**Kick-off: small three-axis belt-driven linear gantry**

Small machine builders and labs ask us for a bench-size gantry for dispensing, inspection and light pick and place. They have their own motors and controllers and want only sound mechanics. We will sell it without motors, switches or cables, about 200 sets a year. It is a middle-priced product. Single axes and longer sets should follow, so tooling that also serves those is welcome.

Targets:
- Travel of at least 130 mm and 100 mm horizontally and 140 mm vertically.
- Payload of 3 kg at the tool face, 0.5 m/s and 2.5 m/s² on every axis.
- Return to a point within 0.2 mm.
- Without motors: at most 500 x 420 mm in plan in any position, 600 mm high, 11 kg.
- A 100 N sideways push at the highest point must do no damage.
- If the vertical motor loses power, the loaded tool may fall through its whole travel. Metal must not strike metal.
- Clean indoor bench, light dust.
- Play and drive slack must be taken up in the field with hand tools, without dismantling the gantry.

It must mate with:
- A flat bench or frame with M6 screws.
- On the axis that carries all the others, a 60 mm servo of 200 to 400 W, up to 1.5 kg: pilot 50 h7 x 3 mm, holes on a 70 mm circle, shaft 14 x 30 mm.
- On the other two, NEMA 23 steppers of 2 N m and about 1 kg: pilot 38.1 mm, holes on a 47.14 mm square, shaft 8 x 21 mm.
- Customers' tools, which need a flat upright face of at least 110 x 80 mm with M5 threads.

We mill, turn and assemble in house. Regular suppliers cover sheet metal, castings, forgings, extrusions, mouldings, printing, welding, heat treatment, coatings and catalogue parts.

**Design reasoning**

**1. What the loads ask for**

I size at 3 m/s², above the 2.5 asked. My mass estimates are 3.3 kg for the fixed base, 3.2 kg for the gantry (beam and its carriages), 2.5 kg for the saddle with the column and 0.6 kg for the tool carriage. Two worst cases follow: the 100 N push at the top, and the fall of 3.6 kg.

**2. Two rails, a beam, and a column that stays put**

Two rails 184 mm apart carry a beam, and the beam carries a column. Only a 0.6 kg carriage climbs the column. Turning that module round, so that the column moves, would also lift its end boxes and motor; the motor alone adds 10 N to a 35 N load.

Profiles of 275, 235 and 300 mm, less the carriage and 7 mm of bumper at each end, leave 146, 121 and 161 mm of travel.

The column's middle stands 167 mm above the beam's axis. Centred on the beam, the column would reach below the bench. As placed, its motor flange passes 13 mm over a rail's end box. The price is a long lever for the push: 388 mm from the beam's axis to the top.

**3. Rollers on rods held by the profile**

Bought ball rails need a straight seat and a row of screws on every profile. Instead, each extrusion holds two hardened 6 mm rods, and one pass of rolls wraps its lips round them. Four LFR50/8-6 track rollers guide each carriage.

The beam's rollers work hardest. Payload, column and motor tip its carriage with about 9.3 N m. The beam's rods are 44 mm apart, so each axle takes 9.3 / 0.044 / 2 = 106 N lengthwise.

The push gives 100 x 0.388 / 0.044 / 2 = 441 N, or 1.6 kN equivalent at the bearing's factor of 3.7. With the weights it is about 1.9 kN, against a static rating of 2.28 kN. On the 34 mm spacing of the other modules the push alone would give 2.1 kN. That is why the beam is 55 mm wide and the rest 45 mm.

**4. Direct drive, 100 mm a turn**

The pulleys have 20 teeth of HTD 5M, a pitch radius of 15.9 mm, so 1 N m pulls 63 N and 0.5 m/s needs 300 rpm.

| Axis | Force at 3 m/s² | Torque | Allowed, with friction and inertia | Motor |
|---|---|---|---|---|
| X | 11.3 kg x 3 = 34 N | 0.54 N m | 0.9 N m | servo |
| Y | 7.1 kg x 3 = 21 N | 0.34 N m | 0.5 N m | 2 N m stepper |
| Z | 3.6 kg x 12.8 = 46 N | 0.73 N m | 0.9 N m | 2 N m stepper |

A reducer would add cost and backlash for torque that nobody needs. It would, though, cut the inertia at the servo: 11.3 x 0.0159² = 0.0029 kg m², some 50 to 150 times a usual 60 mm servo's own. Whether such servos can control it must be worked out before release. A 14-tooth pulley would give finer steps, but its tooth roots lie at a radius of 8.4 mm and the keyway of a 12 mm shaft reaches 7.8 mm. The cost of 100 mm a turn is that a full step of a 200-step motor is 0.5 mm, so the steppers must be microstepped.

**5. Keeping the beam from racking**

One servo drives both rails through a 12 mm cross shaft. A second servo would need synchronising. Even if it carried the full 0.9 N m, the 83 mm shaft would twist by only 900 x 83 / (77,000 x 2,020) = 0.00048 rad, or 0.008 mm at the belt. The polyurethane spiders of its two jaw couplings give more than that, which a test must show.

**6. End boxes and motor faces**

Each pulley runs in two 6804 bearings, one in each side cover. The covers are alike on all eight boxes. Cast brackets carry the motors: a 72 mm square for the servo, a star for each stepper. The square clears the bench by 6 mm. Its slots also take NEMA 23 screws, but do not centre such a motor, which also needs another coupling hub.

**7. Belt ends and play that can be reached**

Each belt end lies with six teeth in a clamp. In each end of the carriage a middle M4 screw pushes the clamp's holder inward to tension the belt, and two outer ones lock it.

Two of each carriage's rollers stand on eccentric bushes, set with a 10 mm spanner and locked with a 3 mm key from the roller's side. The beam's are reached from behind, between the seats, and the rails' from below with an angled key.

**8. Square without gauges**

Eight 4 mm dowels locate seats, plate and column, each pair in a hole and a slot. The column's pair is 61 mm apart with 0.02 mm of play, so the column can lean by 0.02 / 61 x 161 = 0.05 mm over its travel. The beam rests on a ledge of each seat, and the column hangs on the dowel in its round hole; the slot runs upright and carries no weight.

**9. The fall**

The loaded carriage brings 3.6 x 9.81 x 0.161 = 5.7 J to two polyurethane bumpers. They can give 5.5 mm before a screw head meets the box, or 4 mm with the belt fully slack. I estimate that the fall needs 3.8 mm.

That stop averages 5.7 / 0.0038 = 1.5 kN, 107 mm ahead of the beam's axis: 160 N m, four times the push. Taken as a steady load it gives the beam's rollers 6.7 kN equivalent and the rails' at least 4 kN, far over their rating. A longer, softer stop must be drawn; the 21 mm of spare travel leaves some room.

**10. How the pieces are made**

- Profiles, box bodies and carriages: 6063 extrusions, sawn to length, then milled and drilled where they join; the carriages are also milled out for rollers and felts. Rails and column share one section.
- Side covers: A380 die castings, 3,200 a year, with 3 degrees of draft. Bearing seat and pilot are cut in one set-up, so they run true to each other.
- End caps: moulded PA6-GF30 with 2 mm walls. Bumpers: moulded TPU. These tools rely on the later products too.
- Motor brackets: A356 investment castings, since 200 and 400 a year are few for a die. Only the ends are milled.
- Pulleys: turned from toothed 6063 bar. Shafts and bushes: turned from stainless 303.
- Clamps, holders and end blocks: milled from 6061 bar.
- Beam seats: sawn from extruded angle, then milled so that the ledge is left standing. Feet: laser-cut plate. Column plate: milled from 14 mm plate.

Bought: bearings, track rollers, belts, five couplings, keys, dowels, nuts and screws. The X coupling is a double disc type, the others are jaw couplings. There are no cables or hoses; customers lay their own and can fix switches in the profiles' side grooves.

**11. Order of assembly**

1. Lay the rods in each profile and roll the lips shut.
2. Fit dowels, felts and rollers to the carriage, slide it on and set the eccentrics.
3. Press the bumpers into the boxes, and screw the boxes to the profile on a flat table.
4. Lay the open clamps in the channel and thread the belt through the empty boxes.
5. Put each pulley, with its flanges and bearings, into the slack loop. Fit covers, brackets and caps.
6. Close the clamps, fit the end blocks, tension and lock.
7. Fit the couplings and the feet, and join the rails with the cross shaft.
8. Add seats, beam, plate and column, each on its dowels or ledge.

**12. Check against the brief**

| Target | Verdict |
|---|---|
| Travel 130, 100, 140 mm | Met: 146, 121, 161 mm |
| 3 kg, 0.5 m/s, 2.5 m/s² | Met by calculation, if the customer's steppers still give 0.9 N m at 300 rpm and the servo can control its load's inertia, which is open; 0.5 m/s is reached in 50 mm |
| Return within 0.2 mm | To be tested; about 0.1 mm expected |
| 500 x 420 mm in plan | Met: 450 x 367 mm over all travel |
| 600 mm high | Met: 529 mm |
| 11 kg | Met by estimate: 8.4 kg by module, 9.6 kg by adding the groups above |
| 100 N push | To be tested: the beam's rollers hold by estimate, with a margin of only 1.2; the rollers' preload, the rolled lips and the joints are not worked out, and must be first |
| Fall without metal contact | To be tested, once the stop is longer; only 0.2 mm is spare when the belt is slack, and the beam's and rails' rollers are overloaded |
| Light dust | To be tested; oiled felts wipe the rods, but nothing covers them |
| Adjustment in the field | Met: 0.5 mm eccentrics and 3 mm at each belt end, set from outside |
| Bench and motors | Met: 6.6 mm holes for M6; both motor faces as given, with registers of 50.04 and 38.15 mm and couplings bored 14 and 8 mm |
| Tool face 110 x 80 mm | Met: 125 x 90 mm, ten M5 threads |
| Middle price | Not costed; suppliers' quotes are needed |

Trade-offs to put to the customers, whose answers are not in yet:
- Nothing holds the tool carriage when power is off. The customer's vertical motor needs a brake of 1.2 N m or more, just over twice the 0.56 N m of the load. The brief names none for its stepper, so this stays open.
- The bumpers are for accidents. Repeated knocks should stay under about 0.65 m/s.
- At full reach the tool face stands 102 mm ahead of the front feet, and a 100 N push at the top would tip the gantry, so it must be bolted down.
- Work under the column must stay below 84 mm.

design.py (build123d, millimetres) builds the pieces and their assembly, and ends with product, the parts list, where each made piece names the folder of its shop programs. Its other words: bodies: what moves as one, the first standing still; joins: how the copies of a body hold; joints: a tree, each at 0 in the pose drawn; stops: copies that meet at the end of a range; couples: gears, screws, belts and cables; order: each copy with the way it comes from, and how far; show: about six seconds of the product at work; stands: false if it is held, hung or bolted down; mounted: what a wall, door or bench holds; carries: the load of its use; yearly: how many are made in a year; spec: the ratings, loads, sizes and flows of such a product; drives: what moves each axis; tools: tool points with their payload. Part 1 of 2:

FILE: design.py
"""Three-axis belt gantry of four roller-guided modules: two rails (X), a beam (Y) and a column (Z).

It is sold bare: brackets and couplings take the buyer's motors.
A module's own frame: x along its travel, y along the pulleys' axes, z toward the carriage, the hubs at z = 0.
"""
import math
from collections import defaultdict

from build123d import *


# Layout
RAIL_SPACING = 184
RAIL_LENGTH, BEAM_LENGTH, COLUMN_LENGTH = 275, 235, 300  # of the profiles
BEAM_EXTRA = 10  # the beam module is so much wider than the others
BEAM_RISE = 99  # beam axis over the rails' hubs
COLUMN_RISE = 167  # middle of the column over the beam axis
X_POSE, Y_POSE = -48, -6
FOOT_PITCH = 221
PAYLOAD = 3  # kg at the tool face

# Metric threads: pitch, tap drill and clearance hole
PITCH = {3: 0.5, 4: 0.7, 5: 0.8, 8: 1.25}
TAP_DRILL = {3: 2.5, 4: 3.3, 5: 4.2, 8: 6.8}
CLEARANCE = {3: 3.4, 4: 4.5, 5: 5.5, 6: 6.6}
COUNTERSINK = 2.24  # ISO 10642 head, in thread diameters
LEAD_IN, CAST_R = 0.4, 0.7

# Dowels square the axes: ISO 8734 pins, m6, pressed into undersize reamed holes; the other part takes them in an E8 hole and a short slot
DOWEL_D, DOWEL_HOLE_D, DOWEL_LENGTH, DOWEL_PRESSED, DOWEL_AIR = 4.01, 3.98, 12, 8, 1.2
SOCKET_D, SOCKET_DEPTH, SOCKET_SLOT = 4.03, 5, 1

# Profile
PROFILE_W = 45
PROFILE_BOTTOM, PROFILE_TOP = -34, 16
PROFILE_WALL = 1.5
PROFILE_BACK = {0: 4, BEAM_EXTRA: PROFILE_WALL}  # the wall between the slots, where the column takes its dowels
SHOULDER_Z = 3.5  # under the narrow upper part, which carries the rods
PANEL_Z, PANEL_DEPTH = (-23, -6), 0.5  # shallow band along each side
EDGE_GROOVE_Z, EDGE_GROOVE_DEPTH = (-31.2, -28.2), 3
SWITCH_GROOVE_Z, SWITCH_GROOVE_DEPTH = (-0.5, 1.8), 2
CHANNEL_Y, CHANNEL_FLOOR = 12.5, 9.4  # the belt clamps run in it
SLOT_Y, SLOT_W, SLOT_LIP, SLOT_ROOM, SLOT_DEPTH = 11, 6.2, 2, 11, 9.2  # slot 6: a hammer nut of 5.8 x 10 drops in from the front and turns
PORT_Y, PORT_Z, PORT_BOSS, PORT_THREAD = 15.5, (-18, 1), 4, 14  # M5 ports for the boxes
ROD_D, ROD_Y, ROD_Z = 6, 17, 11.5
ROD_SHORT = 1  # a rod is so much shorter than its profile
LIPS_OPEN = dict(reach=1.7, lean=-0.1, play=0.2)  # as extruded: the rod is laid in from the side
LIPS_SHUT = dict(reach=1.5, lean=0.3, play=0)  # one pass of rolls presses both rods to gauge and wraps the lips 30 degrees past their middle

# Belt and pulley: HTD 5M, 100 mm a turn; 1 N m at the shaft pulls 63 N, and 600 rpm give 1 m/s
BELT_PITCH, BELT_W, PULLEY_TEETH = 5, 20, 20
PITCH_R = PULLEY_TEETH * BELT_PITCH / (2 * math.pi)
LAND_R, BACK_R = PITCH_R - 0.57, PITCH_R + 1.17  # the belt's two faces
TOOTH_W, TOOTH_H = 3, 2.06  # HTD 5M belt
GROOVE_R, GROOVE_DEPTH, GROOVE_FLANK, GROOVE_TIP_R = 1.6, 2.2, 6, 0.48  # HTD 5M pulley
PULLEY_FACE = BELT_W + 1
HUB_D, HUB_LENGTH, HUB_PRESS, HUB_MOUTH = 20, 42, 0.01, 1
SHAFT_D, SHAFT_PLAY = 12, 0.02
KEY_W, KEY_LENGTH, KEY_SUNK, KEYWAY_DEPTH = 4, 20, 2.5, 1.8  # DIN 6885 A
HUB_SCREW_LENGTH = 6
FLANGE_D, FLANGE_T, FLANGE_HUB_D, FLANGE_HUB_T, FLANGE_PLAY = 36, 1, 23, 0.5, 0.1
FLANGE_CHAMFER = 0.5  # in the bore: it clears the R0.4 at the root of the pulley's shoulder, so that the flange lies flat
HUB_BEARING = (20, 23.8, 32, 7)  # 6804: bore, inner ring, outside, width
BEARING_Y = PULLEY_FACE / 2 + FLANGE_T + FLANGE_HUB_T

# Pulley box
BOX_W, BOX_TOP, COVER_HALF, BOX_EDGE_R = 47, 28.5, 28.5, 2.5
BOX_REACH = {0: 35, BEAM_EXTRA: 30}
BOX_END_WALL = {0: 6.5, BEAM_EXTRA: 4}
BOX_OUTER_WALL, BOX_WALL = 5, 2.5
SPIGOT_H, SPIGOT_BOTTOM, SPIGOT_CORNER_R, SPIGOT_PLAY = 2, -2, 1, 0.2  # enters the profile
SPIGOT_HEADROOM = 0.35  # under the channel's floor, so that a box can be set flush with the profile's back
BELT_SLOT_Z, BELT_SLOT_W, BELT_SLOT_H, BELT_SLOT_R = 15.3, 23, 6, 2.6
DRIVER_NOTCH_W = 10  # in the outer wall: a box screw passes on its driver
GROOVE_END_W = 2.5  # the profile's side grooves run on through the end wall
SCREW_CIRCLE_R, COVER_SCREWS = 26, 5
LUG_R, COVER_THREAD = 3.3, 8.5
RIB_COUNT, RIB_PITCH, RIB_GROOVE_W, RIB_GROOVE_DEPTH = 7, 4.4, 2.5, 1  # on the beam's boxes
BUMPER_D, BUMPER_H, BUMPER_RIM, BUMPER_Y, BUMPER_Z = 11, 7, 2.2, 17.5, 23
BUMPER_HOLE_D, BUMPER_STEM_D, BUMPER_STEM = 4, 4.3, 9
BARB_D, BARB_RAMP, BARB_BACK = 4.8, 1.4, 0.3  # one barb for each thickness of end wall

# Side cover
COVER_T, COVER_DRAFT, COVER_PLAY = 3, 3, 0.2
COVER_PILOT_D, COVER_PILOT_H, COVER_PILOT_WALL, PILOT_PLAY = 46, 2, 2, 0.04
COVER_BOSS_D, COVER_RELIEF_D, COVER_RELIEF = 37, 27, 0.8
COVER_LIP_D, COVER_RECESS_D, COVER_RECESS = 21.5, 25, 2.2
SEAT_PLAY, END_FLOAT = 0.01, 0.1  # H7 seat of the 6804 bearing, so that a cover comes off by hand
PETAL_R, PETAL_DEPTH, PETAL_DRAFT, PETAL_CORNER_R = (15.5, 25.5), 1.2, 10, 1.2
DIMPLE_AT, DIMPLE_D, DIMPLE_DEPTH = (22, 23.5), 3, 1.2  # one in each corner
SPOKE_ROOT_R, SPOKE_ANGLE = 12, 28  # each screw stands in a wedge that points at the hub
RING_R, RING_T = 31, 4  # spoked ring on the beam's near box

# End cap
CAP_T, CAP_ROUND_R = {0: 6.5, BEAM_EXTRA: 3.5}, {0: 5, BEAM_EXTRA: 3}
CAP_WALL, CAP_DRAFT = 2, 1
CAP_SCREW_Y, CAP_SCREW_Z = 16.5, (-27, 17)
CAP_SEAT_D, CAP_SEAT_DEPTH = 6.2, {0: 1.2, BEAM_EXTRA: 0.5}
CAP_BOSS_D, CAP_TIE_W = 7.4, 1.5
CAP_PIN_Y, CAP_PIN_D, CAP_PIN_H, CAP_PIN_BORE, CAP_PIN_HOLE_D = 8, 5.7, 2, 3.2, 6
DIAMOND_Y, DIAMOND_Z, DIAMOND_RUN_ON, DIAMOND_RIB_W, DIAMOND_RIB_H = 16, 20, 1.22, 1.4, 0.6

# Carriage: length, width, rollers' distance from the middle, one quarter of its M5 holes, and its dowels
RAIL_CARRIAGE = dict(length=115, width=90, roller_x=32, holes=((48.5, 38.5), (15.5, 32), (0, 38.5)), dowels=((-24.5, 40), (-24.5, -40)), extra=0)
BEAM_CARRIAGE = dict(length=100, width=106, roller_x=25, holes=((40, 46), (0, 46)), dowels=((-39, -35), (39, -35)), extra=BEAM_EXTRA)
COLUMN_CARRIAGE = dict(length=125, width=90, roller_x=37, holes=((54, 38.5), (15.5, 32), (0, 38.5)), dowels=(), extra=0)
CARRIAGE_BOTTOM, CARRIAGE_TOP, CARRIAGE_CORNER_R, CARRIAGE_EDGE = 4, 36, 8, 0.8
TUNNEL_Y, TUNNEL_TOP, RAIL_ROOM_Y, RAIL_ROOM_TOP = 21, 31, 23, 17
SKIRT, POCKET_R, POCKET_CLEAR, ROLLER_ROOM_D = 2.5, 6.5, 12, 25.5
ROLLER_CEILING, HOLLOW_CEILING, HOLLOW_CLEAR, HOLLOW_Y = 19, 28, 10, 23
LEDGE_Y, LEDGE_Z, LEDGE_END = 19, (25, 27.7), 22  # the belt holders slide on them and cannot tip
TOOL_THREAD = 12
FACE_LINE_Y, FACE_LINE_W, FACE_LINE_DEPTH = 16, 1.2, 0.3
FACE_SLOT_LENGTH, FACE_SLOT_W, FACE_SLOT_DEPTH = 22, 4, 1
FELT_T, FELT_END, FELT_Y, FELT_Z, FELT_SQUEEZE = 5, 7, (18.8, 29), (6, 17), 0.2
FELT_BACK_W = 3  # a cross slot gives the felt a flat wall to bear on

# Rollers: LFR50/8-6 track rollers of hardened steel, double-row angular contact, static rating 2.28 kN
# The beam's work hardest. Payload, column and Z motor at 3 m/s2 tip its carriage with 9.3 N m: 106 N along each axle,
# an equivalent load (radial + 3.7 x axial) of 0.43 kN, static safety 5.3. A push of 100 N on the column's top gives 1.9 kN.
ROLLER_BORE, ROLLER_INNER_D, ROLLER_D, ROLLER_W, ROLLER_REACH, ROLLER_PLAY = 8, 12.5, 24, 11, 14, 0.04  # reach: from its axis to the rod's
AXLE_D, AXLE_LENGTH, AXLE_THREAD, AXLE_HEAD_H = 7.98, 29, 13.5, 2  # M8, tightened to 10 N m
AXLE_SOCKET, AXLE_SOCKET_DEPTH, AXLE_SEAT_DEPTH, AXLE_TIP = 4, 4, 6, 0.8
COLLAR_D = 12  # of axle, bush and spacer, where they clamp the inner ring
SPACER_D, SPACER_T, SPACER_NOSE, SPACER_BORE = 15, 1.5, 0.5, 8.1
# An eccentric is set and locked from the roller's side, beside the profile: a 10 mm spanner turns the bush, and a 3 mm key draws
# its M5 screw to 5.5 N m into a serrated nut, which holds itself. The beam's two are reached from behind, between the seats.
ECCENTRIC, BUSH_LENGTH, BUSH_BORE, BUSH_COLLAR_T, BUSH_HEX, BUSH_HEX_H = 0.5, 12, 5.1, 1, 10, 5
NUT_RECESS_D, NUT_RECESS_DEPTH = 17, 6

# Belt tensioner
BLOCK_LENGTH, BLOCK_BOTTOM, BLOCK_PLAY = 15, 18, 0.3
BLOCK_SCREW_END, BLOCK_SCREW_Y, BLOCK_THREAD = 11, 16, 9
TENSION_Z, LOCK_Y, TENSION_TRAVEL, TENSION_SCREW_LENGTH = 25.5, 8, 2.5, 14  # the middle screw pushes the belt taut, with 3 mm under its head; the outer two lock
TENSION_SEAT_D, TENSION_SEAT_DEPTH = 8, 6.5  # the middle head sinks into it, and leaves the bumpers their stroke
HEAD_RECESS_LENGTH, HEAD_RECESS_W, HEAD_RECESS_DEPTH = 25, 8.5, 2.5
CLAMP_TEETH, CLAMP_BOTTOM, CLAMP_TOP, CLAMP_CHEEK, CLAMP_PLAY = 6, 10.2, 22.6, 1.8, 0.2
CLAMP_GROOVE_D = 3.2
CLAMP_SCREW_X, CLAMP_SCREW_Z, CLAMP_HOLE_D, CLAMP_THREAD = (5, 25), 19.8, 3.3, 7.5
HOLDER_LENGTH = CLAMP_TEETH * BELT_PITCH
HOLDER_TOP, HOLDER_WING_T, HOLDER_PLAY, HOLDER_THREAD = 30.8, 3, 0.05, 14

# Motor brackets
SQUARE_BRACKET = dict(length=50, window=28, square=True)
STAR_BRACKET = dict(length=44, window=34, square=False)  # on the column
BRACKET_FOOT_T, BRACKET_FLANGE_T, BRACKET_CORNER_R = 4, 5, 4
BRACKET_FOOT_Z = (-30.5, 26.5)
BRACKET_NECK_D, BRACKET_BORE_D, BRACKET_SHAFT_HOLE_D, BRACKET_SPIGOT_H = 44, 37, 16, 2
WINDOW_MARGIN, WINDOW_R = 3, 4
BRACKET_DRIVER_D = 6  # holes in the flange: the foot's screws pass on their driver; five lands of the servo's register stand between them
NEMA_PILOT_D, NEMA_SQUARE, MOTOR_HOLE_D = 38.15, 47.14, 5.2  # NEMA 23 face
STAR_SIDE, STAR_CORNER_R = 58, 5
SQUARE_SIDE, SERVO_PILOT_D, SERVO_CIRCLE_D = 72, 50.04, 70  # 60 mm servo face, whose spigot is 50 h7 and 3 high
SERVO_SLOT, SERVO_FLARE, MOTOR_PILOT_DEPTH = 3.5, 5, 3.5
STUB_REACH = 17  # of a shaft beyond the cover
COUPLING, SERVO_COUPLING = (25, 30, 10), (32, 34, 12)  # jaw and double disc type: diameter, length, hub length
COUPLING_SLIT, COUPLING_SEAT = 1, 3.5
SPIDER_BORE, DISC_BORE = 8.5, 15  # the stepper's 21 mm shaft reaches 4 mm into it, the servo's 30 mm shaft 7 mm
STEPPER_SHAFT_D, SERVO_SHAFT_D = 8, 14  # NEMA 23 and 60 mm servo shafts

# Foot, beam seat and column plate
FOOT_LENGTH, FOOT_W, FOOT_T, FOOT_CORNER_R, FOOT_HOLE_X, FOOT_HOLE_Y = 52, 72, 8, 6, 15, 29.5
FOOT_WINDOW_X, FOOT_WINDOW_W, FOOT_WINDOW_LENGTH = 13, 10, 38  # under the rail
SEAT_W, SEAT_BASE_T, SEAT_WALL_T, SEAT_FACE_X, SEAT_HEIGHT = 88, 10, 8, 11.5, 88
SEAT_HOLE_PITCH, SEAT_CORNER_R = 32, 8
SEAT_LEDGE, SEAT_LEDGE_H, SEAT_LEDGE_W, SEAT_LEDGE_R = 4, 5, 50, 1  # the beam rests on it, between its boxes
SEAT_WALL_WINDOW = (54, 72, 52)  # behind the beam: from, to, width
SEAT_WINDOW, SEAT_WINDOW_R = (-52, -4, 42), 6.5  # over the end block's screws: from, to, width
PLATE_T, PLATE_TOP, PLATE_NOTCH, PLATE_NOTCH_W, PLATE_INNER_R, PLATE_ROOT_R, PLATE_TIP_R = 14, 119, 17, 58, 5.5, 12, 3
PLATE_SCREW_Z, PLATE_GRIP, HEAD_SEAT_D = (65, 109), 8, 10
PLATE_DOWEL_Z = (52, 113)
PLATE_POCKETS, PLATE_POCKET_DEPTH = ((-47, 47, 56), (74, 100, 37)), 10  # from, to, width

# Places that follow from the sizes
HUB_HEIGHT = FOOT_T - PROFILE_BOTTOM
BEAM_X = X_POSE + SEAT_FACE_X - PROFILE_BOTTOM
COLUMN_X = BEAM_X + CARRIAGE_TOP + PLATE_T - PROFILE_BOTTOM
ROLLER_Y = ROD_Y + ROLLER_REACH
X_STOP = (RAIL_LENGTH - RAIL_CARRIAGE["length"]) / 2 - BUMPER_H
Y_STOP = (BEAM_LENGTH - BEAM_CARRIAGE["length"]) / 2 - BUMPER_H
Z_STOP = (COLUMN_LENGTH - COLUMN_CARRIAGE["length"]) / 2 - BUMPER_H
STUB_LENGTH = HUB_LENGTH / 2 + BOX_W / 2 + STUB_REACH
DRIVE_SHAFT_LENGTH = BOX_W + 2 * STUB_REACH
CROSS_SHAFT_LENGTH = RAIL_SPACING - BOX_W - 2 * (STUB_REACH + COUPLING[1] - 2 * COUPLING[2])
BEARING_SEAT_Z = BEARING_Y + HUB_BEARING[3] + END_FLOAT + COVER_T - BOX_W / 2  # the seat's floor in the cover
COVER_BOSS_Z = BEARING_SEAT_Z - HUB_BEARING[3]
BOX_MID, BOX_HEIGHT = (BOX_TOP + PROFILE_BOTTOM) / 2, BOX_TOP - PROFILE_BOTTOM
SPIGOT_TOP, SPIGOT_W = CHANNEL_FLOOR - PROFILE_WALL - SPIGOT_HEADROOM, 2 * (PORT_Y - PORT_BOSS - SPIGOT_PLAY)
CLAMP_GROOVE_X, CLAMP_FLOOR = [(k + 0.5) * BELT_PITCH for k in range(CLAMP_TEETH)], LAND_R - TOOTH_H + CLAMP_GROOVE_D / 2
CAP_PINS = [(side * CAP_PIN_Y, z) for side, z in zip((-1, 1), CAP_SCREW_Z)]
NEMA_CIRCLE_R = NEMA_SQUARE / math.sqrt(2)
SCREW_ANGLES = [-90 + k * 360 / COVER_SCREWS for k in range(COVER_SCREWS)]
SCREW_POINTS = [(SCREW_CIRCLE_R * math.cos(math.radians(a)), SCREW_CIRCLE_R * math.sin(math.radians(a))) for a in SCREW_ANGLES]

SIDES = (-1, 1)
UP = (Align.CENTER, Align.CENTER, Align.MIN)
DOWN = (Align.CENTER, Align.CENTER, Align.MAX)
FLIP = Rot(180, 0, 0)


# Features that many pieces share; most work at the builder's current locations

def facing(origin, normal):
    return Plane(origin, z_dir=normal).location


def bore(d, depth):
    Cylinder(d / 2, depth, align=DOWN, mode=Mode.SUBTRACT)


def lead_in(d, size=LEAD_IN):
    Cone(d / 2, d / 2 + size, size, align=DOWN, mode=Mode.SUBTRACT)


def tapped_hole(d, depth, drilled=None):
    bore(TAP_DRILL[d], drilled or depth + 3 * PITCH[d])
    bore(d, depth)


def countersunk_hole(d, depth):
    bore(CLEARANCE[d], depth)
    lead_in(CLEARANCE[d], (COUNTERSINK * d - CLEARANCE[d]) / 2)


def dowel_hole():
    bore(DOWEL_HOLE_D, DOWEL_PRESSED + DOWEL_AIR)
    lead_in(DOWEL_HOLE_D)


def dowel_sockets(points):
    """What is cut away under z = 0 for two dowels: a hole, and a slot that points at it."""
    heading = math.degrees(math.atan2(points[1][1] - points[0][1], points[1][0] - points[0][0]))
    with BuildPart() as sockets:
        for d, depth, taper in ((SOCKET_D, SOCKET_DEPTH, 0), (SOCKET_D + 2 * LEAD_IN, LEAD_IN, 45)):
            with BuildSketch():
                with Locations(points[0]):
                    Circle(d / 2)
                with Locations(points[1]):
                    SlotCenterToCenter(SOCKET_SLOT, d, rotation=heading)
            extrude(amount=-depth, taper=taper)
    return sockets.part


def band(x0, x1, y0, y1, radius=0, mode=Mode.ADD):
    with Locations(((x0 + x1) / 2, (y0 + y1) / 2)):
        if radius:
            RectangleRounded(abs(x1 - x0), abs(y1 - y0), radius, mode=mode)
        else:
            Rectangle(abs(x1 - x0), abs(y1 - y0), mode=mode)


def mirrored(points):
    """A quarter of a hole pattern, repeated about both axes."""
    return sorted({(i * x + 0, j * y + 0) for x, y in points for i in SIDES for j in SIDES})


def turned(outline, rounded=()):
    """The half section of a round piece, as (radius, z); rounded: the corners that get a cast radius."""
    with BuildSketch(Plane.XZ) as section:
        Polygon(*outline, align=None)
        if rounded:
            fillet([section.vertices().sort_by_distance(corner)[0] for corner in rounded], CAST_R)
    return section.sketch


# Profiles and rods

def port_points(extra):
    return [(side * (PORT_Y + extra / 2), z) for side in SIDES for z in PORT_Z]


def profile_section(extra, reach, lean, play):
    """reach, lean and play: of the lips that hold each rod."""
    e, lip_root = extra / 2, 2 * ROD_Z - PROFILE_TOP
    side, neck, slot, port = PROFILE_W / 2 + e, ROD_Y + e, SLOT_Y + e, PORT_Y + e
    lip, floor = PROFILE_BOTTOM + SLOT_LIP, PROFILE_BOTTOM + SLOT_DEPTH
    bevel = (SLOT_ROOM - SLOT_W) / 2
    inside, ceiling = side - PANEL_DEPTH - PROFILE_WALL, CHANNEL_FLOOR - PROFILE_WALL
    with BuildSketch() as section:
        Polygon((0, PROFILE_BOTTOM), (side, PROFILE_BOTTOM),
                (side, PANEL_Z[0]), (side - PANEL_DEPTH, PANEL_Z[0] + PANEL_DEPTH), (side - PANEL_DEPTH, PANEL_Z[1] - PANEL_DEPTH), (side, PANEL_Z[1]),
                (side, SHOULDER_Z), (neck, SHOULDER_Z + 2), (neck, lip_root), (neck + reach, lip_root + lean), (neck + reach, PROFILE_TOP - lean), (neck, PROFILE_TOP),
                (CHANNEL_Y + e, PROFILE_TOP), (CHANNEL_Y + e, CHANNEL_FLOOR), (0, CHANNEL_FLOOR), align=None)
        band(side - EDGE_GROOVE_DEPTH, side, *EDGE_GROOVE_Z, mode=Mode.SUBTRACT)
        band(side - SWITCH_GROOVE_DEPTH, side, *SWITCH_GROOVE_Z, mode=Mode.SUBTRACT)
        # T-slot
        band(slot - SLOT_W / 2, slot + SLOT_W / 2, PROFILE_BOTTOM, lip, mode=Mode.SUBTRACT)
        Polygon((slot - SLOT_ROOM / 2, lip), (slot + SLOT_ROOM / 2, lip), (slot + SLOT_ROOM / 2, floor - bevel), (slot + SLOT_W / 2, floor),
                (slot - SLOT_W / 2, floor), (slot - SLOT_ROOM / 2, floor - bevel), align=None, mode=Mode.SUBTRACT)
        fillet(section.vertices().filter_by(lambda v: v.X > 0), 0.4)
        # the hollow through which the belt returns
        with BuildSketch(mode=Mode.SUBTRACT) as hollow:
            web, roof = slot - SLOT_ROOM / 2 - PROFILE_WALL, floor + PROFILE_WALL
            Polygon((0, PROFILE_BOTTOM + PROFILE_BACK[extra]), (web, PROFILE_BOTTOM + PROFILE_BACK[extra]), (web, roof - bevel - 1), (web + bevel + 1, roof),
                    (port - PORT_BOSS, roof), (port - PORT_BOSS, PORT_Z[0] + PORT_BOSS), (inside, PORT_Z[0] + PORT_BOSS), (inside, PORT_Z[1] - PORT_BOSS),
                    (port - PORT_BOSS, PORT_Z[1] - PORT_BOSS), (port - PORT_BOSS, ceiling), (0, ceiling), align=None)
            fillet(hollow.vertices().filter_by(lambda v: v.X > 0 and abs(v.X - port + PORT_BOSS) < 0.1 and abs(v.Y - sum(PORT_Z) / 2) < 7), PORT_BOSS - 0.5)
            fillet(hollow.vertices().filter_by(lambda v: v.X > inside - 0.1 or v.X > 0 and v.Y > ceiling - 0.1), 0.5)
        with Locations((neck + play / 2, ROD_Z)):
            Circle((ROD_D + play) / 2, mode=Mode.SUBTRACT)
            if play:
                mouth = (ROD_D + play) / 2
                Polygon((0, -mouth), (reach, lean - mouth), (reach, mouth - lean), (0, mouth), align=None, mode=Mode.SUBTRACT)
        with Locations([(port, z) for z in PORT_Z]):
            Circle(TAP_DRILL[5] / 2, mode=Mode.SUBTRACT)
        mirror(about=Plane.YZ)
    return section.sketch


COLUMN_SOCKETS = [(z - COLUMN_RISE, 0) for z in PLATE_DOWEL_Z]


def profile(length, extra=0, sockets=(), lips=LIPS_SHUT):
    section = Plane.YZ * profile_section(extra, **lips)
    with BuildPart() as part:
        extrude(section, amount=length / 2, both=True)
        with Locations([facing((end * length / 2, y, z), (end, 0, 0)) for end in SIDES for y, z in port_points(extra)]):
            bore(5, PORT_THREAD)
        if sockets:
            add(Pos(0, 0, PROFILE_BOTTOM) * FLIP * dowel_sockets(sockets), mode=Mode.SUBTRACT)
    return part.part


def make_rail_profile():
    return profile(RAIL_LENGTH)


def make_beam_profile():
    return profile(BEAM_LENGTH, BEAM_EXTRA)


def make_column_profile():
    return profile(COLUMN_LENGTH, sockets=COLUMN_SOCKETS)


def round_bar(d, length):
    with BuildPart() as part:
        Cylinder(d / 2, length)
        chamfer(part.edges().filter_by(GeomType.CIRCLE), LEAD_IN)
    return part.part


def make_rail_rod():
    return round_bar(ROD_D, RAIL_LENGTH - ROD_SHORT)


def make_beam_rod():
    return round_bar(ROD_D, BEAM_LENGTH - ROD_SHORT)


def make_column_rod():
    return round_bar(ROD_D, COLUMN_LENGTH - ROD_SHORT)


# Pulley boxes: the hub's axis is y, and the profile lies toward -x

def box_section(extra):
    reach = BOX_REACH[extra]
    with BuildSketch() as section:
        band(-reach, COVER_HALF, PROFILE_BOTTOM, BOX_TOP)
        band(-reach - SPIGOT_H, -reach, SPIGOT_BOTTOM, SPIGOT_TOP)
        band(BOX_END_WALL[extra] - reach, COVER_HALF - BOX_OUTER_WALL, PROFILE_BOTTOM + BOX_WALL, BOX_TOP - BOX_WALL, 1, Mode.SUBTRACT)
        with Locations(SCREW_POINTS):
            Circle(LUG_R)
        for x, z in SCREW_POINTS:  # each lug is tied to its nearest wall
            if abs(x) > abs(z):
                band(x, math.copysign(COVER_HALF, x), z - LUG_R, z + LUG_R)
            else:
                band(x - LUG_R, x + LUG_R, z, BOX_TOP if z > 0 else PROFILE_BOTTOM)
    return section.sketch


def box_body(extra=0, ribbed=False):
    half, reach = (BOX_W + extra) / 2, BOX_REACH[extra]
    section = Plane.XZ * box_section(extra)
    with BuildPart() as part:
        extrude(section, amount=half, both=True)
        # rebates for the covers, and the bore that centres them
        with Locations([(reach - COVER_HALF, side * half, 0) for side in SIDES]):
            Box(2 * reach, 2 * COVER_T, 2 * BOX_HEIGHT, mode=Mode.SUBTRACT)
        fillet(part.edges().filter_by(Axis.X).filter_by(lambda e: abs(e.center().Y) > half - 0.1 and abs(e.center().Z - BOX_MID) > BOX_HEIGHT / 2 - 0.1), BOX_EDGE_R)
        Cylinder(COVER_PILOT_D / 2, 2 * half, rotation=(90, 0, 0), mode=Mode.SUBTRACT)
        with Locations([facing((x, side * (half - COVER_T), z), (0, side, 0)) for side in SIDES for x, z in SCREW_POINTS]):
            tapped_hole(3, COVER_THREAD)
        # toward the profile: spigot, belt slots, screw holes and bumper holes
        with BuildSketch(Plane.YZ.offset(-reach)):
            Rectangle(2 * half, 2 * BOX_HEIGHT)
            band(-(SPIGOT_W + extra) / 2, (SPIGOT_W + extra) / 2, SPIGOT_BOTTOM, SPIGOT_TOP, SPIGOT_CORNER_R, Mode.SUBTRACT)
        extrude(amount=-SPIGOT_H, mode=Mode.SUBTRACT)
        chamfer(part.faces().sort_by(Axis.X)[0].edges(), LEAD_IN)
        with BuildSketch(Plane.YZ.offset(-reach)):
            with Locations([(0, side * BELT_SLOT_Z) for side in SIDES]):
                RectangleRounded(BELT_SLOT_W + extra, BELT_SLOT_H, BELT_SLOT_R)
            with Locations(port_points(extra)):
                Circle(CLEARANCE[5] / 2)
            with Locations([(side * (BUMPER_Y + extra / 2), BUMPER_Z) for side in SIDES]):
                Circle(BUMPER_HOLE_D / 2)
        extrude(amount=BOX_END_WALL[extra] + 1, mode=Mode.SUBTRACT)
        with Locations([(-reach, side * (half - COVER_T / 2), sum(groove) / 2) for side in SIDES for groove in (EDGE_GROOVE_Z, SWITCH_GROOVE_Z)]):
            Box(reach, COVER_T, GROOVE_END_W, mode=Mode.SUBTRACT)
        # under the cap: notches for the screws and their driver, and the cap's pins and threads
        with BuildSketch(Plane.YZ.offset(COVER_HALF)):
            for y, z in port_points(extra):
                SlotCenterPoint((math.copysign(half, y), z), (y, z), DRIVER_NOTCH_W)
            with Locations(CAP_PINS):
                Circle(CAP_PIN_HOLE_D / 2)
        extrude(amount=-BOX_OUTER_WALL, mode=Mode.SUBTRACT)
        with Locations([facing((COVER_HALF, y, z), (1, 0, 0)) for y, z in cap_screw_points(extra)]):
            bore(3, BOX_OUTER_WALL + 1)
        if ribbed:
            with Locations((0, 0, BOX_TOP)), GridLocations(0, RIB_PITCH, 1, RIB_COUNT):
                Box(2 * reach, RIB_GROOVE_W, RIB_GROOVE_DEPTH, align=DOWN, mode=Mode.SUBTRACT)
    return part.part


def make_box_body():
    return box_body()


def make_beam_box_body():
    return box_body(BEAM_EXTRA, ribbed=True)


def petals():
    """The five fields between the spokes of a cover."""
    reach = 2 * PETAL_R[1]
    with BuildSketch() as fields:
        Circle(PETAL_R[1])
        Circle(PETAL_R[0], mode=Mode.SUBTRACT)
        with PolarLocations(SPOKE_ROOT_R, COVER_SCREWS, start_angle=SCREW_ANGLES[0]):
            Polygon((0, 0), *((reach / 3, side * reach / 3 * math.tan(math.radians(SPOKE_ANGLE))) for side in SIDES), align=None, mode=Mode.SUBTRACT)
        fillet(fields.vertices(), PETAL_CORNER_R)
    return fields.sketch


def cover_casting(stock=0.0):
    """z points out of the box, from the face that lies on the body. The pilot carries the stock."""
    fields = Plane.XY.offset(COVER_T) * petals()
    with BuildPart() as part:
        with BuildSketch():
            band(COVER_PLAY - COVER_HALF, COVER_HALF - COVER_PLAY, PROFILE_BOTTOM, BOX_TOP)
        extrude(amount=COVER_T, taper=COVER_DRAFT)
        fillet(part.edges().filter_by(Axis.X).group_by(Axis.Z)[-1], BOX_EDGE_R)
        for field in fields.faces():
            extrude(field, amount=-PETAL_DEPTH, taper=PETAL_DRAFT, mode=Mode.SUBTRACT)
        with Locations([(x, y, COVER_T) for x, y in mirrored([DIMPLE_AT])]):
            Cone(DIMPLE_D / 2 - DIMPLE_DEPTH * math.tan(math.radians(PETAL_DRAFT)), DIMPLE_D / 2, DIMPLE_DEPTH, align=DOWN, mode=Mode.SUBTRACT)
        pilot_r, slope = (COVER_PILOT_D - PILOT_PLAY) / 2, math.tan(math.radians(COVER_DRAFT))
        rim = [(pilot_r + 2 * stock, 0), (pilot_r + stock, -COVER_PILOT_H)] if stock else [(pilot_r, 0), (pilot_r, LEAD_IN - COVER_PILOT_H), (pilot_r - LEAD_IN, -COVER_PILOT_H)]
        roots = [(pilot_r - COVER_PILOT_WALL - 0.2, 0), (COVER_BOSS_D / 2 - COVER_BOSS_Z * slope, 0)]
        revolve(turned([(0, 1), (pilot_r + 2, 1), (pilot_r + 2, 0), *rim, (pilot_r - COVER_PILOT_WALL, -COVER_PILOT_H), *roots, (COVER_BOSS_D / 2, COVER_BOSS_Z), (0, COVER_BOSS_Z)], rounded=roots + rim[:1] if stock else roots), Axis.Z)
    return part.part


def make_side_cover():
    casting = cover_casting()
    seat_d = HUB_BEARING[2] + SEAT_PLAY
    with BuildPart() as part:
        add(casting)
        with Locations(facing((0, 0, COVER_BOSS_Z), (0, 0, -1))):
            bore(seat_d, HUB_BEARING[3])
            lead_in(seat_d)
            bore(COVER_RELIEF_D, HUB_BEARING[3] + COVER_RELIEF)
            bore(COVER_LIP_D, COVER_T - COVER_BOSS_Z)
        with Locations((0, 0, COVER_T)):
            bore(COVER_RECESS_D, COVER_RECESS)
            lead_in(COVER_RECESS_D)
            with Locations(SCREW_POINTS):
                bore(CLEARANCE[3], COVER_T)
    return part.part


def spoked_ring_outline():
    fields = petals()
    with BuildSketch() as outline:
        Circle(RING_R)
        band(-RING_R, RING_R, BOX_TOP, RING_R, mode=Mode.SUBTRACT)
        Circle(COVER_RECESS_D / 2, mode=Mode.SUBTRACT)
        add(fields, mode=Mode.SUBTRACT)
    return outline.sketch


def make_spoked_ring():
    outline = spoked_ring_outline()
    with BuildPart() as part:
        extrude(outline, amount=RING_T)
        with Locations([(x, y, RING_T) for x, y in SCREW_POINTS]):
            countersunk_hole(3, RING_T)
    return part.part


def cap_screw_points(extra):
    return [(side * (CAP_SCREW_Y + extra / 2), z) for side in SIDES for z in CAP_SCREW_Z]


def cap_dome(extra, inset):
    with BuildPart() as part:
        with BuildSketch():
            band(inset - (BOX_W + extra) / 2, (BOX_W + extra) / 2 - inset, PROFILE_BOTTOM + inset, BOX_TOP - inset)
        extrude(amount=CAP_T[extra] - inset, taper=CAP_DRAFT)
        fillet(part.edges().filter_by(Axis.X).group_by(Axis.Z)[-1], CAP_ROUND_R[extra] - inset)
        fillet(part.edges().filter_by(lambda e: abs(e.center().X) > 1 and e.center().Z > 0.1), BOX_EDGE_R - inset)
    return part.part


def end_cap(extra=0):
    """z points out of the box, y toward the carriage's side."""
    outside, room, top = cap_dome(extra, 0), cap_dome(extra, CAP_WALL), CAP_T[extra]
    mid, wide = sum(CAP_SCREW_Z) / 2, DIAMOND_Y + extra / 2
    tips = [Vector(0, mid + DIAMOND_Z), Vector(wide, mid), Vector(0, mid - DIAMOND_Z), Vector(-wide, mid)]
    with BuildPart() as part:
        add(outside)
        add(room, mode=Mode.SUBTRACT)
        with BuildSketch():
            with Locations(cap_screw_points(extra)):
                Circle(CAP_BOSS_D / 2)
            for y, z in cap_screw_points(extra):  # each boss is tied to the side wall
                band(y, math.copysign((BOX_W + extra - CAP_WALL) / 2, y), z - CAP_TIE_W / 2, z + CAP_TIE_W / 2)
        extrude(amount=top - CAP_WALL + 0.2, taper=-CAP_DRAFT)
        with Locations([(y, z, -CAP_PIN_H) for y, z in CAP_PINS]):
            Cone(CAP_PIN_D / 2 - 0.1, CAP_PIN_D / 2, CAP_PIN_H + top - CAP_WALL, align=UP)
            Cone(CAP_PIN_BORE / 2 + 0.1, CAP_PIN_BORE / 2, CAP_PIN_H + top - CAP_WALL, align=UP, mode=Mode.SUBTRACT)
        # a diamond of ribs, each of which runs on past one tip
        with BuildSketch(Plane.XY.offset(top)):
            for start, end in zip(tips, tips[1:] + tips[:1]):
                SlotCenterPoint(start + (end - start) * DIAMOND_RUN_ON / 2, start, DIAMOND_RIB_W)
        extrude(amount=DIAMOND_RIB_H)
        with Locations([(y, z, top) for y, z in cap_screw_points(extra)]):
            bore(CAP_SEAT_D, CAP_SEAT_DEPTH[extra])
            bore(CLEARANCE[3], top)
    return part.part


def make_end_cap():
    return end_cap()


def make_beam_end_cap():
    return end_cap(BEAM_EXTRA)


def make_bumper():
    head, stem = BUMPER_D / 2, BUMPER_STEM_D / 2
    barbs = [corner for wall in BOX_END_WALL.values() for corner in ((stem, -wall - BARB_BACK - BARB_RAMP), (BARB_D / 2, -wall - BARB_BACK), (stem, -wall))]
    with BuildPart() as part:
        revolve(turned([(0, -BUMPER_STEM), (stem - 0.5, -BUMPER_STEM), *barbs, (stem, 0), (head, 0), (head, BUMPER_RIM), (head - 0.3, BUMPER_H), (0, BUMPER_H)]), Axis.Z)
        fillet(part.edges().sort_by(Axis.Z)[-1], 1.5)
        with Locations((0, 0, BUMPER_H)):  # a dimple softens the knock
            Cone(1.6, 2, BUMPER_H - 3, align=DOWN, mode=Mode.SUBTRACT)
    return part.part


# Pulleys, shafts and belts

def pulley_section(stock=0.0):
    """The lands carry the stock."""
    outside, centre = LAND_R + stock, LAND_R - GROOVE_DEPTH + GROOVE_R
    sin, cos = math.sin(math.radians(GROOVE_FLANK)), math.cos(math.radians(GROOVE_FLANK))
    flank = [(run * cos - GROOVE_R * sin, run * sin + GROOVE_R * cos) for run in (0, GROOVE_DEPTH)]
    with BuildSketch() as section:
        Circle(outside)
        with PolarLocations(centre, PULLEY_TEETH):
            Circle(GROOVE_R, mode=Mode.SUBTRACT)
            Polygon(*((x, -y) for x, y in flank), *flank[::-1], align=None, mode=Mode.SUBTRACT)
        fillet(section.vertices().filter_by(lambda v: math.hypot(v.X, v.Y) > outside - 0.01), GROOVE_TIP_R)
    return section.sketch


def pulley(extra=0):
    """The keyway points to +x, the set screw to +y."""
    section = pulley_section()
    length = HUB_LENGTH + extra
    with BuildPart() as part:
        Cylinder((HUB_D + HUB_PRESS) / 2, length)
        chamfer(part.edges().filter_by(GeomType.CIRCLE), LEAD_IN)
        extrude(section, amount=(PULLEY_FACE + extra) / 2, both=True)
        with Locations([facing((0, 0, end * length / 2), (0, 0, end)) for end in SIDES]):
            bore(SHAFT_D, length)
            lead_in(SHAFT_D, HUB_MOUTH)
        Box(SHAFT_D / 2 + KEYWAY_DEPTH, KEY_W, length, align=(Align.MIN, Align.CENTER, Align.CENTER), mode=Mode.SUBTRACT)
        with Locations(facing((0, LAND_R, 0), (0, 1, 0))):
            bore(4, LAND_R)
    return part.part


def make_pulley():
    return pulley()


def make_beam_pulley():
    return pulley(BEAM_EXTRA)


def make_pulley_flange():
    inner, top = (HUB_D + FLANGE_PLAY) / 2, FLANGE_T + FLANGE_HUB_T
    with BuildPart() as part:
        revolve(turned([(inner, 0), (FLANGE_D / 2, 0), (FLANGE_D / 2, FLANGE_T), (FLANGE_HUB_D / 2, FLANGE_T), (FLANGE_HUB_D / 2, top), (inner, top)]), Axis.Z)
        with Locations(FLIP):
            lead_in(2 * inner, FLANGE_CHAMFER)
    return part.part


def keyed_shaft(start, end):
    """The keyway's middle is at z = 0, and it faces +x."""
    with BuildPart() as part:
        with Locations((0, 0, start)):
            Cylinder((SHAFT_D - SHAFT_PLAY) / 2, end - start, align=UP)
        chamfer(part.edges().filter_by(GeomType.CIRCLE), LEAD_IN)
        with BuildSketch(Plane.YZ.offset(SHAFT_D / 2 - KEY_SUNK)):
            SlotOverall(KEY_LENGTH, KEY_W, rotation=90)
        extrude(amount=KEY_SUNK, mode=Mode.SUBTRACT)
    return part.part


def make_stub_shaft():
    return keyed_shaft(-HUB_LENGTH / 2, STUB_LENGTH - HUB_LENGTH / 2)


def make_drive_shaft():
    return keyed_shaft(-DRIVE_SHAFT_LENGTH / 2, DRIVE_SHAFT_LENGTH / 2)


def make_cross_shaft():
    return round_bar(SHAFT_D - SHAFT_PLAY, CROSS_SHAFT_LENGTH)


def holder_x(carriage):
    """From the carriage's middle to each of its two belt holders."""
    return carriage["length"] / 2 - BLOCK_LENGTH - TENSION_TRAVEL - HOLDER_LENGTH


def belt_length(profile_length, carriage):
    return 2 * profile_length + 4 * BOX_REACH[carriage["extra"]] + PULLEY_TEETH * BELT_PITCH


def belt(profile_length, carriage, position):
    hub = profile_length / 2 + BOX_REACH[carriage["extra"]]
    wrap, first = math.pi * PITCH_R, hub - position - holder_x(carriage)

    def point(s, r):
        """s along the pitch line from the front holder, r from the line between the hubs."""
        for way, run in ((1, first), (-1, 2 * hub)):
            if s <= run:
                return way * (hub - run + s), way * r
            s -= run
            if s <= wrap:
                return way * (hub + r * math.sin(s / PITCH_R)), way * r * math.cos(s / PITCH_R)
            s -= wrap
        return s - hub, r

    teeth = [(point(s - TOOTH_W / 2, LAND_R), point(s, LAND_R - TOOTH_H), point(s + TOOTH_W / 2, LAND_R))
             for s in ((k + 0.5) * BELT_PITCH for k in range(round(belt_length(profile_length, carriage) / BELT_PITCH)))]
    edges = [Edge.make_three_point_arc(*tooth) for tooth in teeth]
    edges += [Edge.make_line(tooth[-1], following[0]) for tooth, following in zip(teeth, teeth[1:] + teeth[:1])]
    with BuildPart() as part:
        with BuildSketch(Plane.XZ):
            SlotCenterToCenter(2 * hub, 2 * BACK_R)
            add(Face(Wire(edges)), mode=Mode.SUBTRACT)
        extrude(amount=(BELT_W + carriage["extra"]) / 2, both=True)
    return part.part


def make_rail_belt():
    return belt(RAIL_LENGTH, RAIL_CARRIAGE, X_POSE)


def make_beam_belt():
    return belt(BEAM_LENGTH, BEAM_CARRIAGE, -Y_POSE)


def make_column_belt():
    return belt(COLUMN_LENGTH, COLUMN_CARRIAGE, -Z_STOP)


# Carriages, in the module's frame; the eccentric rollers are on the +y side

def carriage_section(width, extra):
    e = extra / 2
    with BuildSketch() as section:
        band(-width / 2, width / 2, CARRIAGE_BOTTOM, CARRIAGE_TOP)
        band(-RAIL_ROOM_Y - e, RAIL_ROOM_Y + e, CARRIAGE_BOTTOM, RAIL_ROOM_TOP, mode=Mode.SUBTRACT)
        band(-TUNNEL_Y - e, TUNNEL_Y + e, CARRIAGE_BOTTOM, TUNNEL_TOP, mode=Mode.SUBTRACT)
        for side in SIDES:
            band(side * (LEDGE_Y + e), side * (TUNNEL_Y + e), *LEDGE_Z)
            y = side * (FACE_LINE_Y + e)
            Polygon((y - FACE_LINE_W / 2, CARRIAGE_TOP), (y, CARRIAGE_TOP - FACE_LINE_DEPTH), (y + FACE_LINE_W / 2, CARRIAGE_TOP), align=None, mode=Mode.SUBTRACT)
    return section.sketch


def block_screw_points(length, extra):
    return mirrored([(length / 2 - BLOCK_SCREW_END, BLOCK_SCREW_Y + extra / 2)])


def axle_points(roller_x, extra):
    """Of the fixed axles, and of the eccentrics' screws."""
    y = ROLLER_Y + extra / 2
    return [(end * roller_x, -y) for end in SIDES], [(end * (roller_x + ECCENTRIC), y) for end in SIDES]


def carriage_body(length, width, roller_x, holes, dowels, extra):
    e, (fixed, eccentric) = extra / 2, axle_points(roller_x, extra)
    section = Plane.YZ * carriage_section(width, extra)
    with BuildPart() as part:
        with BuildSketch(Plane.XY.offset(CARRIAGE_BOTTOM)):
            RectangleRounded(length, width, CARRIAGE_CORNER_R)
        extrude(amount=CARRIAGE_TOP - CARRIAGE_BOTTOM)
        chamfer(part.edges().group_by(Axis.Z)[-1], CARRIAGE_EDGE)
        extrude(section, amount=length / 2, both=True, mode=Mode.INTERSECT)
        # from below: room for the rollers, hollows between them, room for the end blocks, and slots for the felts
        with BuildSketch(Plane.XY.offset(ROLLER_CEILING)):
            RectangleRounded(2 * (roller_x + POCKET_CLEAR), width - 2 * SKIRT, POCKET_R)
            with Locations(fixed + eccentric):
                Circle(ROLLER_ROOM_D / 2)
        extrude(amount=CARRIAGE_BOTTOM - ROLLER_CEILING, mode=Mode.SUBTRACT)
        with BuildSketch(Plane.XY.offset(HOLLOW_CEILING)):
            for side in SIDES:
                band(HOLLOW_CLEAR - roller_x, roller_x - HOLLOW_CLEAR, side * (HOLLOW_Y + e), side * (width / 2 - SKIRT), POCKET_R)
        extrude(amount=ROLLER_CEILING - HOLLOW_CEILING, mode=Mode.SUBTRACT)
        with BuildSketch(Plane.XY.offset(LEDGE_Z[1])):
            for end in SIDES:
                band(end * (length / 2 - LEDGE_END), end * (length / 2 + LEDGE_END), -TUNNEL_Y - e, TUNNEL_Y + e, POCKET_R)
        extrude(amount=LEDGE_Z[0] - LEDGE_Z[1], mode=Mode.SUBTRACT)
        with BuildSketch(Plane.XY.offset(FELT_Z[1])):
            with Locations([(end * (length / 2 - FELT_END), 0) for end in SIDES]):
                Rectangle(FELT_T, 2 * (FELT_Y[1] + e))
                with Locations([(0, side * (FELT_Y[1] + e - FELT_BACK_W / 2)) for side in SIDES]):
                    SlotCenterToCenter(FELT_T, FELT_BACK_W)
        extrude(amount=CARRIAGE_BOTTOM - FELT_Z[1], mode=Mode.SUBTRACT)
        with Locations([facing((x, y, ROLLER_CEILING), (0, 0, -1)) for x, y in fixed]):
            bore(ROLLER_BORE, CARRIAGE_TOP - ROLLER_CEILING)
            lead_in(ROLLER_BORE)
        # from above
        with Locations((0, 0, CARRIAGE_TOP)):
            with Locations(eccentric):
                bore(NUT_RECESS_D, NUT_RECESS_DEPTH)
                bore(BUSH_BORE, CARRIAGE_TOP - ROLLER_CEILING)
            for point in dowels:
                with Locations(point):
                    dowel_hole()
            with Locations(mirrored(holes)):
                tapped_hole(5, TOOL_THREAD)
            with Locations(block_screw_points(length, extra)):
                countersunk_hole(4, CARRIAGE_TOP - TUNNEL_TOP)
        with BuildSketch(Plane.XY.offset(CARRIAGE_TOP)):
            SlotOverall(FACE_SLOT_LENGTH, FACE_SLOT_W)
        extrude(amount=-FACE_SLOT_DEPTH, mode=Mode.SUBTRACT)
    return part.part


def make_rail_carriage():
    return carriage_body(**RAIL_CARRIAGE)


def make_column_carriage():
    return carriage_body(**COLUMN_CARRIAGE)


def make_beam_carriage():
    return carriage_body(**BEAM_CARRIAGE)


def end_block(extra=0):
    """Its outer face is at x = 0."""
    with BuildPart() as part:
        with BuildSketch():
            band(-BLOCK_LENGTH, 0, BLOCK_PLAY - TUNNEL_Y - extra / 2, TUNNEL_Y + extra / 2 - BLOCK_PLAY)
        extrude(amount=TUNNEL_TOP)
        split(bisect_by=Plane.XY.offset(BLOCK_BOTTOM))
        with BuildSketch(Plane.YZ):
            with Locations((0, TENSION_Z)):
                SlotOverall(HEAD_RECESS_LENGTH, HEAD_RECESS_W)
        extrude(amount=-HEAD_RECESS_DEPTH, mode=Mode.SUBTRACT)
        with Locations([facing((0, side * LOCK_Y, TENSION_Z), (1, 0, 0)) for side in SIDES]):
            bore(CLEARANCE[4], BLOCK_LENGTH)
        with Locations(facing((0, 0, TENSION_Z), (1, 0, 0))):
            bore(TENSION_SEAT_D, TENSION_SEAT_DEPTH)
            bore(4, BLOCK_LENGTH)
        with Locations([(-BLOCK_SCREW_END, side * (BLOCK_SCREW_Y + extra / 2), TUNNEL_TOP) for side in SIDES]):
            tapped_hole(4, BLOCK_THREAD, TUNNEL_TOP - BLOCK_BOTTOM)
    return part.part


def make_end_block():
    return end_block()


def make_beam_end_block():
    return end_block(BEAM_EXTRA)


def clamp_widths(extra):
    """Between the clamp's cheeks, and over them."""
    inside = BELT_W + extra + 2 * CLAMP_PLAY
    return inside, inside + 2 * CLAMP_CHEEK


def belt_holder(extra=0):
    """It lies on the belt's back, with its wings on the carriage's ledges; x runs toward the pulley."""
    inside, outside = clamp_widths(extra)
    stem, wing = inside / 2 - HOLDER_PLAY, TUNNEL_Y + extra / 2 - BLOCK_PLAY
    with BuildPart() as part:
        with BuildSketch(Plane.YZ):
            band(-stem, stem, BACK_R, HOLDER_TOP)
            band(-outside / 2, outside / 2, CLAMP_TOP + CLAMP_PLAY, HOLDER_TOP)
            band(-wing, wing, HOLDER_TOP - HOLDER_WING_T, HOLDER_TOP)
        extrude(amount=HOLDER_LENGTH)
        with Locations([facing((HOLDER_LENGTH, side * LOCK_Y, TENSION_Z), (1, 0, 0)) for side in SIDES]):
            tapped_hole(4, HOLDER_THREAD)
        with Locations([facing((x, stem, CLAMP_SCREW_Z), (0, 1, 0)) for x in CLAMP_SCREW_X]):
            bore(TAP_DRILL[3], 2 * stem)
        with Locations([facing((x, side * stem, CLAMP_SCREW_Z), (0, side, 0)) for x in CLAMP_SCREW_X for side in SIDES]):
            bore(3, CLAMP_THREAD)
    return part.part


def make_belt_holder():
    return belt_holder()


def make_beam_belt_holder():
    return belt_holder(BEAM_EXTRA)


def belt_clamp(extra=0):
    """A trough with a toothed floor: the teeth are what is left between a row of cross holes, and end below the root radii of the belt's."""
    inside, outside = clamp_widths(extra)
    with BuildPart() as part:
        with BuildSketch(Plane.YZ):
            band(-outside / 2, outside / 2, CLAMP_BOTTOM, CLAMP_TOP)
            band(-inside / 2, inside / 2, CLAMP_FLOOR, CLAMP_TOP, mode=Mode.SUBTRACT)
        extrude(amount=HOLDER_LENGTH)
        with Locations([facing((x, outside / 2, CLAMP_FLOOR), (0, 1, 0)) for x in CLAMP_GROOVE_X]):
            bore(CLAMP_GROOVE_D, outside)
        with Locations([facing((x, outside / 2, CLAMP_SCREW_Z), (0, 1, 0)) for x in CLAMP_SCREW_X]):
            bore(CLAMP_HOLE_D, outside)
    return part.part


def make_belt_clamp():
    return belt_clamp()

def make_beam_belt_clamp():
    return belt_clamp(BEAM_EXTRA)


def felt_outline():
    """The rod's axis is at the origin."""
    with BuildSketch() as outline:
        band(FELT_Y[0] - ROD_Y, FELT_Y[1] - ROD_Y, FELT_Z[0] - ROD_Z, FELT_Z[1] - ROD_Z, 0.5)
        Circle(ROD_D / 2 - FELT_SQUEEZE, mode=Mode.SUBTRACT)
    return outline.sketch


def make_felt():
    outline = felt_outline()
    with BuildPart() as part:
        extrude(outline, amount=FELT_T)
    return part.part


def make_roller_axle():
    with BuildPart() as part:
        Cylinder(AXLE_D / 2, AXLE_LENGTH, align=UP)
        chamfer(part.edges().sort_by(Axis.Z)[-1], AXLE_TIP)
        Cylinder(COLLAR_D / 2, AXLE_HEAD_H, align=DOWN)
        with BuildSketch(Plane.XY.offset(-AXLE_HEAD_H)):
            RegularPolygon(AXLE_SOCKET / 2, 6, major_radius=False)
        extrude(amount=AXLE_SOCKET_DEPTH, mode=Mode.SUBTRACT)
        with Locations(facing((0, 0, -AXLE_HEAD_H), (0, 0, -1))):
            bore(AXLE_SOCKET, AXLE_SOCKET_DEPTH + 1)
    return part.part


def make_roller_spacer():
    with BuildPart() as part:
        Cylinder(COLLAR_D / 2, SPACER_NOSE, align=UP)
        with Locations((0, 0, SPACER_NOSE)):
            Cylinder(SPACER_D / 2, SPACER_T, align=UP)
        Hole(SPACER_BORE / 2)
    return part.part


def make_eccentric_bush():
    """The roller's inner ring sits on it at z = 0, and the spacer on its end; hole and hexagon are offset toward +x."""
    with BuildPart() as part:
        Cylinder(AXLE_D / 2, BUSH_LENGTH, align=UP)
        chamfer(part.edges().sort_by(Axis.Z)[-1], LEAD_IN)
        Cylinder(COLLAR_D / 2, BUSH_COLLAR_T, align=DOWN)
        with BuildSketch(Plane.XY.offset(-BUSH_COLLAR_T)):
            with Locations((ECCENTRIC, 0)):
                RegularPolygon(BUSH_HEX / 2, 6, major_radius=False)
        extrude(amount=-BUSH_HEX_H)
        with Locations((ECCENTRIC, 0)):
            Hole(BUSH_BORE / 2)
    return part.part


# Motor brackets: z points out of the box, from the cover's face; the window is on the carriage's side, +y

def bracket_casting(length, window, square, stock=0.0):
    """The two end faces and the spigot carry the stock."""
    flange_z, neck_r = length - BRACKET_FLANGE_T, BRACKET_NECK_D / 2
    with BuildPart() as part:
        with BuildSketch(Plane.XY.offset(-stock)):
            band(-COVER_HALF, COVER_HALF, *BRACKET_FOOT_Z, BRACKET_CORNER_R)
        extrude(amount=BRACKET_FOOT_T + stock)
        Cylinder(neck_r, flange_z, align=UP)
        Cylinder((COVER_RECESS_D - PILOT_PLAY) / 2 + stock, BRACKET_SPIGOT_H + stock, align=DOWN)
        with BuildSketch(Plane.XY.offset(flange_z)):
            if square:
                RectangleRounded(SQUARE_SIDE, SQUARE_SIDE, BRACKET_CORNER_R)
            else:
                for angle in (0, 45):
                    RectangleRounded(STAR_SIDE, STAR_SIDE, STAR_CORNER_R, rotation=angle)
        extrude(amount=BRACKET_FLANGE_T + stock)
        if square:  # the neck flares behind the servo's recess
            with Locations((0, 0, flange_z)):
                Cone(neck_r, neck_r + SERVO_FLARE, SERVO_FLARE, align=DOWN)
        with Locations((0, 0, length + stock)):
            bore(BRACKET_BORE_D, length - BRACKET_FOOT_T + stock)
            bore(BRACKET_SHAFT_HOLE_D, 2 * length)
        roots = part.edges().filter_by(GeomType.CIRCLE).filter_by(lambda e: e.is_closed and BRACKET_BORE_D / 2 - 0.1 < e.radius < neck_r + 0.1 and e.center().Z < length - 1)
        spigot_root = part.edges().filter_by(GeomType.CIRCLE).filter_by(lambda e: stock and e.is_closed and abs(e.center().Z + stock) < 0.01)
        fillet(roots + spigot_root, CAST_R)
        with BuildSketch(Plane.XZ):
            band(-window / 2, window / 2, BRACKET_FOOT_T + WINDOW_MARGIN, flange_z - (SERVO_FLARE + 1 if square else WINDOW_MARGIN), WINDOW_R)
        extrude(amount=-BRACKET_NECK_D, mode=Mode.SUBTRACT)
    return part.part


def motor_bracket(length, window, square):
    casting, pilot_d = bracket_casting(length, window, square), SERVO_PILOT_D if square else NEMA_PILOT_D
    with BuildPart() as part:
        add(casting)
        chamfer(part.faces().sort_by(Axis.Z)[0].outer_wire().edges(), LEAD_IN)
        with Locations([(x, y, BRACKET_FOOT_T) for x, y in SCREW_POINTS]):
            bore(CLEARANCE[3], BRACKET_FOOT_T)
        with Locations((0, 0, length)):
            with Locations(SCREW_POINTS):
                bore(BRACKET_DRIVER_D, BRACKET_FLANGE_T + SERVO_FLARE)
            bore(pilot_d, MOTOR_PILOT_DEPTH)
            lead_in(pilot_d)
            if not square:
                with PolarLocations(NEMA_CIRCLE_R, 8):
                    bore(MOTOR_HOLE_D, BRACKET_FLANGE_T)
        if square:  # the slots take the NEMA 23 square as well
            with BuildSketch(Plane.XY.offset(length)):
                with PolarLocations((SERVO_CIRCLE_D - SERVO_SLOT) / 2, 4, start_angle=45):
                    SlotCenterToCenter(SERVO_SLOT, MOTOR_HOLE_D)
            extrude(amount=-BRACKET_FLANGE_T, mode=Mode.SUBTRACT)
    return part.part


def make_square_bracket():
    return motor_bracket(**SQUARE_BRACKET)


def make_star_bracket():
    return motor_bracket(**STAR_BRACKET)


# What joins the modules

SEAT_BACK_X = -RAIL_CARRIAGE["length"] / 2
SEAT_BASE_HOLES = [(x, y) for x, y in mirrored(RAIL_CARRIAGE["holes"]) if x < 0]
SEAT_NUT_HOLE = axle_points(RAIL_CARRIAGE["roller_x"], 0)[1][0]  # over the rear eccentric's nut
SEAT_LEDGE_Z = BEAM_RISE - CARRIAGE_TOP - (PROFILE_W + BEAM_EXTRA) / 2
SEAT_WALL_HOLES = [(k * SEAT_HOLE_PITCH, BEAM_RISE - CARRIAGE_TOP + side * (SLOT_Y + BEAM_EXTRA / 2)) for k in (-1, 0, 1) for side in SIDES]
PLATE_CORNER_HOLES = mirrored(BEAM_CARRIAGE["holes"][:1])
PLATE_COLUMN_HOLES = [(side * SLOT_Y, z) for side in SIDES for z in PLATE_SCREW_Z]


def foot_outline():
    with BuildSketch() as outline:
        RectangleRounded(FOOT_LENGTH, FOOT_W, FOOT_CORNER_R)
        with Locations([(end * FOOT_WINDOW_X, 0) for end in SIDES]):
            SlotOverall(FOOT_WINDOW_LENGTH, FOOT_WINDOW_W, rotation=90, mode=Mode.SUBTRACT)
    return outline.sketch


def make_foot():
    """z points to the bench."""
    outline = foot_outline()
    with BuildPart() as part:
        extrude(outline, amount=FOOT_T)
        with Locations([(0, side * SLOT_Y, FOOT_T) for side in SIDES]):
            countersunk_hole(5, FOOT_T)
        with Locations(mirrored([(FOOT_HOLE_X, FOOT_HOLE_Y)])):
            Hole(CLEARANCE[6] / 2)
    return part.part


def seat_ledge():
    with BuildSketch(Plane.YZ.offset(SEAT_FACE_X)) as ledge:
        band(-SEAT_LEDGE_W / 2, SEAT_LEDGE_W / 2, SEAT_LEDGE_Z - SEAT_LEDGE_H, SEAT_LEDGE_Z, SEAT_LEDGE_R)
    return ledge.sketch
